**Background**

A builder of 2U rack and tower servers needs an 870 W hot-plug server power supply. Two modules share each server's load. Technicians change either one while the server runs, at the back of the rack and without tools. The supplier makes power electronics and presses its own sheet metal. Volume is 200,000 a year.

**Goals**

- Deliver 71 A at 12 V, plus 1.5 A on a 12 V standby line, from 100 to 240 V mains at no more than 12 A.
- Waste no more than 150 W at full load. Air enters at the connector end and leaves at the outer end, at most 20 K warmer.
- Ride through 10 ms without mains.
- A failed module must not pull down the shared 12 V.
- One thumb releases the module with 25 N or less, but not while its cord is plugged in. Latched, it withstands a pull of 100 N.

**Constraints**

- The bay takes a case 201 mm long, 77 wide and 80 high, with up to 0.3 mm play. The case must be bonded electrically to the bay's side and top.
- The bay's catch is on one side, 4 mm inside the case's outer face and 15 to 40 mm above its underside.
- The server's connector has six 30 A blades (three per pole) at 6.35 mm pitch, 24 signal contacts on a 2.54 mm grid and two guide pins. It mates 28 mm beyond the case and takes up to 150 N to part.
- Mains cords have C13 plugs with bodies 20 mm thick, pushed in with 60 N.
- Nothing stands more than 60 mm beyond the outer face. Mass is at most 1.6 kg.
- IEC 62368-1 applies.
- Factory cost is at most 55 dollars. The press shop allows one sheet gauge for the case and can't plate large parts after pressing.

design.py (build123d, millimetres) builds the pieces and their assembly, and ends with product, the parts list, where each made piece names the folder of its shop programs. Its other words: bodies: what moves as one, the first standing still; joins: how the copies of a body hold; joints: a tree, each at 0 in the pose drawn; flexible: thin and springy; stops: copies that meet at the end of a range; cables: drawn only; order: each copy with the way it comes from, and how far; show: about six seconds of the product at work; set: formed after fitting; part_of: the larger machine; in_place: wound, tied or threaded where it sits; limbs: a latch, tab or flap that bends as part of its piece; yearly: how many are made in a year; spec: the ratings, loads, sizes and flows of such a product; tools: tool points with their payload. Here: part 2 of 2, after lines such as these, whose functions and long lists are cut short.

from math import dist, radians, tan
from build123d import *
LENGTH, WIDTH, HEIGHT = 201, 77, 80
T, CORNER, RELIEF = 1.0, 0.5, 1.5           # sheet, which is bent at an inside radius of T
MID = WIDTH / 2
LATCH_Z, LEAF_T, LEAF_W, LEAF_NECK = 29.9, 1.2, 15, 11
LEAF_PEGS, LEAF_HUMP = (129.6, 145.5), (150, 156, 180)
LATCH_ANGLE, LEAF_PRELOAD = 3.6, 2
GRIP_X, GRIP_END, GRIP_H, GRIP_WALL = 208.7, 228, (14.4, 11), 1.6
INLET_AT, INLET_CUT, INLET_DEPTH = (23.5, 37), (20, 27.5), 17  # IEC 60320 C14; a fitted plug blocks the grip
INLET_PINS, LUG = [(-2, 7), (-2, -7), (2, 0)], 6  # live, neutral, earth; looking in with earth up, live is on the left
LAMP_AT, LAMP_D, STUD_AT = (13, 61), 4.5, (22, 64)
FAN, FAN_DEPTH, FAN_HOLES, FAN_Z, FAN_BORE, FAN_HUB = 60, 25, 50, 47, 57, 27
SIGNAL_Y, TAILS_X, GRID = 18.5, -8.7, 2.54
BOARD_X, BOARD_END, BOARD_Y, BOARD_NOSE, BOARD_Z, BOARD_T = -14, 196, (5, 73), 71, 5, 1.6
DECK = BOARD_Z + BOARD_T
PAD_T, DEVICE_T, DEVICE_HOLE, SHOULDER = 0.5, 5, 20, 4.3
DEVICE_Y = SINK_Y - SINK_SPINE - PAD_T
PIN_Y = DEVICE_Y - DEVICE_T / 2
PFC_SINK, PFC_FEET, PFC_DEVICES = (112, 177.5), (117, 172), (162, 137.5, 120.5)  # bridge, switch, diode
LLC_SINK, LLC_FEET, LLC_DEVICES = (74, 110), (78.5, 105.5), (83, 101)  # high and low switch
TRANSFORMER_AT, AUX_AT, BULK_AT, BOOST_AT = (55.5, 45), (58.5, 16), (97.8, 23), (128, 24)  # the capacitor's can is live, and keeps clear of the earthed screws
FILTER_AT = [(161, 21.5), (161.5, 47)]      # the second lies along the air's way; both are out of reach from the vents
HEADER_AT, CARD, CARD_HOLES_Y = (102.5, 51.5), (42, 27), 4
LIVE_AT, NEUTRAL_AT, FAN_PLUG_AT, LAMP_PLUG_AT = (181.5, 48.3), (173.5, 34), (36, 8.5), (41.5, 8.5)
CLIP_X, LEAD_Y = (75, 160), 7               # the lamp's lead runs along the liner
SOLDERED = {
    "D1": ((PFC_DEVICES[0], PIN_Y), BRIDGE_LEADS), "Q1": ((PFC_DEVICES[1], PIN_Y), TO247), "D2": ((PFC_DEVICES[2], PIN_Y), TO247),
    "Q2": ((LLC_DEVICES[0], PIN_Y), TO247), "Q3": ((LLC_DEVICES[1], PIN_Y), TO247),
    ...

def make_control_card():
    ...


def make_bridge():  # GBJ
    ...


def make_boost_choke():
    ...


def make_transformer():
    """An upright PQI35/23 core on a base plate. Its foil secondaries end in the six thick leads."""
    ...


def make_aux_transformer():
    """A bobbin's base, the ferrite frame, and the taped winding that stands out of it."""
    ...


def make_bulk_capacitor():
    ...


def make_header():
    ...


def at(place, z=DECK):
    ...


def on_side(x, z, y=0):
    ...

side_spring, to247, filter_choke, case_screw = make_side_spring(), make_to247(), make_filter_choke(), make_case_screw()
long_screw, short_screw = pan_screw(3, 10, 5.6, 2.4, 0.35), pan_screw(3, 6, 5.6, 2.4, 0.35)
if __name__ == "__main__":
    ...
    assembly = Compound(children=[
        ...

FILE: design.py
        at(SOLDERED["D1"][0]) * make_bridge(),  # Bridge rectifier-1
        at(SOLDERED["Q1"][0]) * to247,  # PFC switch-1
        at(SOLDERED["D2"][0]) * to247,  # Boost diode-1
        *[at((x, PIN_Y)) * to247 for x in LLC_DEVICES],  # LLC switch
        *[on_side(x, DECK + DEVICE_HOLE, DEVICE_Y - DEVICE_T) * long_screw for x in PFC_DEVICES + LLC_DEVICES],  # Device screw

        *[at(place) * Rot(Z=turn) * filter_choke for place, turn in zip(FILTER_AT, (0, 90))],  # Filter choke
        at(BOOST_AT) * make_boost_choke(),  # Boost choke-1
        at(BULK_AT) * make_bulk_capacitor(),  # Bulk capacitor-1
        at(TRANSFORMER_AT) * make_transformer(),  # Transformer-1
        at(AUX_AT) * make_aux_transformer(),  # Auxiliary transformer-1
        at(HEADER_AT) * make_header(),  # Card header-1
        on_side(HEADER_AT[0], DECK, HEADER_AT[1] + GRID / 2 + BOARD_T) * make_control_card(),  # Control card-1
    ])


def copies(name, first, last):
    return [f"{name}-{n}" for n in range(first, last + 1)]


def put(names, way, travel):
    return {"put": [names] if isinstance(names, str) else names, "from": way, "travel": travel}


def wire(d, colour, *through):
    return {"d": d, "finish": f"{colour} plastic", "through": [["case", point, way] for point, way in through]}


def inlet_lug(n):
    return [LENGTH - INLET_DEPTH - LUG, INLET_AT[0] + INLET_PINS[n][0], INLET_AT[1] + INLET_PINS[n][1]]


def sink_steps(name, devices, screws):
    return {"group": name, "steps": [{"put": [f"{name} sink-1"]}, put(f"{name} thermal pad-1", NEAR, 30), put(devices, NEAR, 30), put(screws, NEAR, 30)]}


UP, DOWN, NEAR, FAR, OUT, IN = [0, 0, 1], [0, 0, -1], [0, -1, 0], [0, 1, 0], [1, 0, 0], [-1, 0, 0]
STEEL = {"material": "galvanised steel DX51D", "finish": "zinc steel"}
BLACK = {"finish": "black plastic"}
PFC_PARTS, LLC_PARTS = ["Bridge rectifier-1", "PFC switch-1", "Boost diode-1"], copies("LLC switch", 1, 2)
HEAVY_PARTS = [*copies("Filter choke", 1, 2), "Boost choke-1", "Bulk capacitor-1", "Transformer-1", "Auxiliary transformer-1"]

product = {
    "name": "Hot-plug server power supply, 870 W",
    "yearly": 200000,
    "part_of": "2U rack server",
    "pieces": {
        "Base": {"folder": "base", **STEEL},
        "Side wall": {"folder": "side_wall", **STEEL, "set": True},
        "Cover": {"folder": "cover", **STEEL, "set": True},
        "Fan bracket": {"folder": "fan_bracket", **STEEL},
        "End panel": {"folder": "end_panel", **STEEL},
        "Latch leaf": {"folder": "latch_leaf", "material": "stainless steel 304", "temper": "half-hard", "finish": "stainless steel"},  # ASTM A666, yield 760 MPa
        "Grip": {"folder": "grip", "material": "PC-ABS V0", "finish": "#d9531e plastic"},
        "Side spring": {"folder": "side_spring", "material": "phosphor bronze", "finish": "nickel", "flexible": True},  # free until the bay presses it, as is the top spring
        "Top spring": {"folder": "top_spring", "material": "phosphor bronze", "finish": "nickel", "flexible": True},
        "Handle": {"folder": "handle", "material": "PA6-GF30 V0", **BLACK},
        "Liner": {"folder": "liner", "material": "PC V0", **BLACK, "flexible": True},
        "Baffle": {"folder": "baffle", "material": "PC V0", **BLACK, "flexible": True},
        "Bus bar": {"folder": "bus_bar", "material": "copper", "finish": "tin"},
        "PFC sink": {"folder": "pfc_sink", "material": "aluminium 6063-T6", "finish": "aluminium"},
        "LLC sink": {"folder": "llc_sink", "material": "aluminium 6063-T6", "finish": "aluminium"},
        "PFC thermal pad": {"folder": "pfc_pad", "material": "silicone", "finish": "grey rubber"},
        "LLC thermal pad": {"folder": "llc_pad", "material": "silicone", "finish": "grey rubber"},
        "Main board": {"folder": "main_board", "material": "FR4", "finish": "green plastic"},
        "Control card": {"folder": "control_card", "material": "FR4", "finish": "green plastic"},
        "Case screw": {"bought": "countersunk cross-recess screw M3x5, undercut head, thread lock", "material": "steel", "finish": "zinc steel",
                       "threads": [{"male": True, "d": 3, "pitch": 0.5, "from": [0, 0, -0.8], "to": [0, 0, -5]}]},
        "Polyamide screw": {"bought": "polyamide pan-head cross-recess screw M3x6", "material": "PA6 V0", "finish": "white plastic",
                            "threads": [{"male": True, "d": 3, "pitch": 0.5, "from": [0, 0, 0], "to": [0, 0, -6]}]},
        "Board screw": {"bought": "ISO7045 M3x6"},  # this and the next three have a thread-locking patch
        "Connector screw": {"bought": "ISO7045 M3x10"},
        "Sink screw": {"bought": "ISO7045 M3x10"},
        "Device screw": {"bought": "ISO7045 M3x10"},
        "Fan screw": {"bought": "TAPPING 4.8x13"},
        "Handle screw": {"bought": "TAPPING 2.9x9.5"},
        "Grip screw": {"bought": "TAPPING 2.2x6.5"},
        "Standoff": {"bought": "STANDOFF M3x5"},
        "Earth stud": {"bought": "STUD M4x8"},
        "Earth nut": {"bought": "ISO4032 M4"},
        "Toothed washer": {"bought": "toothed lock washer DIN 6797 A 4.3", "material": "steel", "finish": "zinc steel"},
        "Earth lug": {"bought": "crimp ring terminal M4, 1.5 mm2", "material": "copper", "finish": "tin"},
        "Foam pad": {"bought": "self-adhesive silicone foam pad 40 x 15 x 5, V0", "material": "foam", "finish": "black rubber", "grams": 1},
        "Lead clip": {"bought": "self-adhesive wire clip for 2 mm", "material": "PA6 V0", "finish": "white plastic"},
        "Rectifier thermal pad": {"bought": "soft silicone thermal pad 16 x 35 x 4.5, 3 W/mK", "material": "silicone", "finish": "grey rubber", "grams": 7},
        "Cord strap": {"bought": "hook-and-loop cord strap 16 x 150", "material": "fabric", "finish": "black rubber", "grams": 2},
        "Inlet": {"bought": "mains inlet IEC 60320 C14, snap-in, 250 V 10 A (15 A at 125 V)", "material": "PA6-GF30 V0", **BLACK, "grams": 10},
        "Lamp": {"bought": "rear-mounting snap-in panel LED 3 mm, green, 2 V 5 mA, with twin lead", "material": "PC", "finish": "green plastic", "grams": 1},
        "Fan frame": {"bought": "fan 60 x 25 12 V 8 W 42 CFM 220 Pa, PWM, ball bearings", "material": "PBT-GF30 V0", **BLACK, "grams": 55},
        "Fan rotor": {"bought": "fan 60 x 25 12 V 8 W 42 CFM 220 Pa, PWM, ball bearings", "material": "PBT-GF30 V0", **BLACK, "grams": 30},
        "Output connector": {"bought": "right-angle blade connector, 6 blades of 30 A and 24 signal contacts", "material": "PBT-GF30 V0", "finish": "#2b2b2e plastic", "grams": 40},
        "Bridge rectifier": {"bought": "bridge rectifier GBJ 25 A 1000 V, 17 W loss on 100 V mains", "material": "epoxy", **BLACK, "grams": 7},
        "PFC switch": {"bought": "MOSFET TO-247 600 V 40 mOhm, 8 W loss", "material": "epoxy", **BLACK, "grams": 6},
        "Boost diode": {"bought": "silicon carbide diode TO-247-3 650 V 12 A, 4 W loss", "material": "epoxy", **BLACK, "grams": 6},
        "LLC switch": {"bought": "MOSFET TO-247 600 V 99 mOhm, 4 W loss", "material": "epoxy", **BLACK, "grams": 6},
        "Filter choke": {"bought": "common-mode choke 2 x 1.5 mH 12 A, 2 W loss", "material": "ferrite", "finish": "copper", "grams": 35},
        "Boost choke": {"bought": "powder-core toroid choke 350 uH 12 A, 7 W loss", "material": "ferrite", "finish": "copper", "grams": 85},
        "Bulk capacitor": {"bought": "snap-in electrolytic capacitor 560 uF 450 V, 30 x 50, short terminals of 4", "material": "aluminium", **BLACK, "grams": 55},
        "Transformer": {"bought": "LLC transformer PQI35/23, 16:1:1, 100 uH magnetising, 9 uH leakage, reinforced, 9 W loss", "material": "ferrite", "finish": "#c9a227 plastic", "grams": 100},
        "Auxiliary transformer": {"bought": "flyback transformer EF20, 12 V 2 A with 18 V bias winding, reinforced, 1 W loss", "material": "ferrite", "finish": "#c9a227 plastic", "grams": 15},
        "Card header": {"bought": "right-angle pin header 1 x 15, 2.54", "material": "PBT-GF30 V0", **BLACK, "grams": 1},
    },
    "bodies": {"case": ["Base-1"], "rotor": ["Fan rotor-1"]},

    "joins": [
        *[["Side wall-1", name, "stake"] for name in ("Latch leaf-1", *copies("Side spring", 1, 2))],
        ["Cover-1", "Top spring-1", "stake"],
        *[[name, "Base-1", "press"] for name in copies("Standoff", 1, 7)],  # standoffs and stud are clinched by their toothed heads
        ["Earth stud-1", "End panel-1", "press"],
        ["Inlet-1", "End panel-1", "snap"],
        ["Lamp-1", "End panel-1", "snap"],
        ["Cord strap-1", "Handle-1", "tie"],
        *[[name, "Base-1", "glue"] for name in ("Liner-1", *copies("Rectifier thermal pad", 1, 2))],  # self-adhesive, as are the next three
        *[[name, "Liner-1", "glue"] for name in copies("Lead clip", 1, 2)],
        *[["Baffle-1", name, "glue"] for name in ("PFC sink-1", "LLC sink-1")],
        ["Foam pad-1", "Cover-1", "glue"],
        *[[name, "Main board-1", "solder"] for name in (*PFC_PARTS, *LLC_PARTS, *HEAVY_PARTS, "Card header-1", "Output connector-1", "Bus bar-1")],
        *[[name, "Main board-1", "glue"] for name in HEAVY_PARTS],  # beads of silicone
        ["Card header-1", "Control card-1", "solder"],
    ],
    "joints": [{"name": "fan", "type": "hinge", "on": "case", "moves": "rotor", "at": [T + FAN_DEPTH / 2, MID, FAN_Z], "axis": OUT}],
    "limbs": [{"name": "latch", "of": "Latch leaf-1", "box": [[LEAF_HUMP[0], -5, -LEAF_W], [GRIP_END, 15, LEAF_W]], "at": [LEAF_HUMP[0], T + LEAF_T / 2, 0],
               "axis": UP, "range": [0, LATCH_ANGLE], "with": ["Grip-1", "Grip screw-1"]}],
    "stops": [{"joint": "latch", "at": 0, "between": ["latch", "Side wall-1"]},
              {"joint": "latch", "at": LATCH_ANGLE, "between": ["latch", "End panel-1"]}],
    "cables": [  # live, neutral, earth, the fan's four cores and the lamp's double-insulated pair; fitted before the side wall
        wire(2.8, "brown", (inlet_lug(0), IN), ([176, 27, 48], FAR), ([LIVE_AT[0], 42, 40], [0, 1, -1]), ([*LIVE_AT, DECK], DOWN)),
        wire(2.8, "blue", (inlet_lug(1), IN), ([173, 27, 27], FAR), ([*NEUTRAL_AT, DECK], DOWN)),
        wire(2.8, "#8fb51e", (inlet_lug(2), IN), ([171, 32, 48], UP), ([186, 40, 64], OUT), ([LENGTH - 3.2, STUD_AT[0] + 12, STUD_AT[1]], NEAR)),
        wire(2.5, "black", ([T + FAN_DEPTH, 10, 32], OUT), ([FAN_PLUG_AT[0] - 3, FAN_PLUG_AT[1], DECK + 6], DOWN)),
        wire(2, "black", ([LENGTH - 10, *LAMP_AT], IN), *[([x, LEAD_Y, LAMP_AT[1]], IN) for x in CLIP_X[::-1]], ([*LAMP_PLUG_AT, DECK + 6], DOWN)),
    ],
    "order": [
        {"put": ["Base-1"]},
        put(copies("Standoff", 1, 7), DOWN, 10),
        put("Liner-1", UP, 80),
        put(copies("Rectifier thermal pad", 1, 2), UP, 80),
        sink_steps("PFC", PFC_PARTS, copies("Device screw", 1, 3)),
        sink_steps("LLC", LLC_PARTS, copies("Device screw", 4, 5)),
        {"group": "card", "steps": [{"put": ["Control card-1"]}, put("Card header-1", NEAR, 10)]},
        {"group": "board", "steps": [
            {"put": ["Main board-1"]}, put("Bus bar-1", UP, 20), put("Output connector-1", UP, 20), put("@card", UP, 40), put(HEAVY_PARTS, UP, 60),
            put("@PFC", UP, 70), put("@LLC", UP, 70), put(copies("Sink screw", 1, 4), DOWN, 15)]},
        put("@board", UP, 80),
        put([*copies("Board screw", 1, 4), "Polyamide screw-1", *copies("Connector screw", 1, 2)], UP, 70),
        put(copies("Lead clip", 1, 2), UP, 20),
        {"group": "fan", "steps": [{"put": ["Fan bracket-1"]}, put(["Fan frame-1", "Fan rotor-1"], OUT, 45), put(copies("Fan screw", 1, 4), IN, 15)]},
        put("@fan", UP, 70),
        {"group": "panel", "steps": [
            {"put": ["End panel-1"]}, put(["Earth stud-1", "Inlet-1", "Handle-1"], OUT, 30), put(["Lamp-1", *copies("Handle screw", 1, 2)], IN, 30),
            put("Toothed washer-1", IN, 30), put("Earth lug-1", IN, 30), put("Earth nut-1", IN, 30)]},
        put("@panel", OUT, 35),
        put(copies("Case screw", 1, 4), FAR, 10),
        {"group": "wall", "steps": [
            {"put": ["Side wall-1"]}, put(["Latch leaf-1", *copies("Side spring", 1, 2)], FAR, 15), put("Grip-1", NEAR, 15), put("Grip screw-1", FAR, 15)]},
        put("@wall", NEAR, 20),
        put(copies("Case screw", 7, 10), NEAR, 10),
        put("Baffle-1", UP, 30),
        {"group": "cover", "steps": [{"put": ["Cover-1"]}, put(["Top spring-1", "Foam pad-1"], DOWN, 25)]},
        put("@cover", UP, 25),
        put(copies("Case screw", 5, 6), FAR, 10),
        put(copies("Case screw", 11, 12), NEAR, 10),
        {"put": ["Cord strap-1"], "in_place": "wound"},
    ],
    "show": [{"move": {"latch": LATCH_ANGLE}, "seconds": 1}, {"move": {"latch": 0}, "seconds": 0.5},
             {"light": True, "seconds": 0.5}, {"move": {"fan": 2880}, "seconds": 4, "steady": True}],
    "spec": {
        "volts": 230, "watts": 870, "grams": 1400,  # 100 to 240 V in, and 870 W is the output
        "mates": [["Inlet-1", "C14"], ["Fan bracket-1", "fan 60 seat"], ["Fan frame-1", "fan 60"]],
        "swap": {"pull": OUT, "grip": "Handle-1", "release": "latch", "tools": False, "undo": []},
        "air": {"in": IN, "watts": 130, "rise": 15},
        "amps": {"Bus bar-1": 55},  # of 71: three layers of foil under it carry the rest
        "loads": [{"on": "Handle-1", "newtons": 150, "way": OUT}, {"on": "Inlet-1", "newtons": 60, "way": IN}, {"joint": "latch", "newtons": 50}],
    },
}
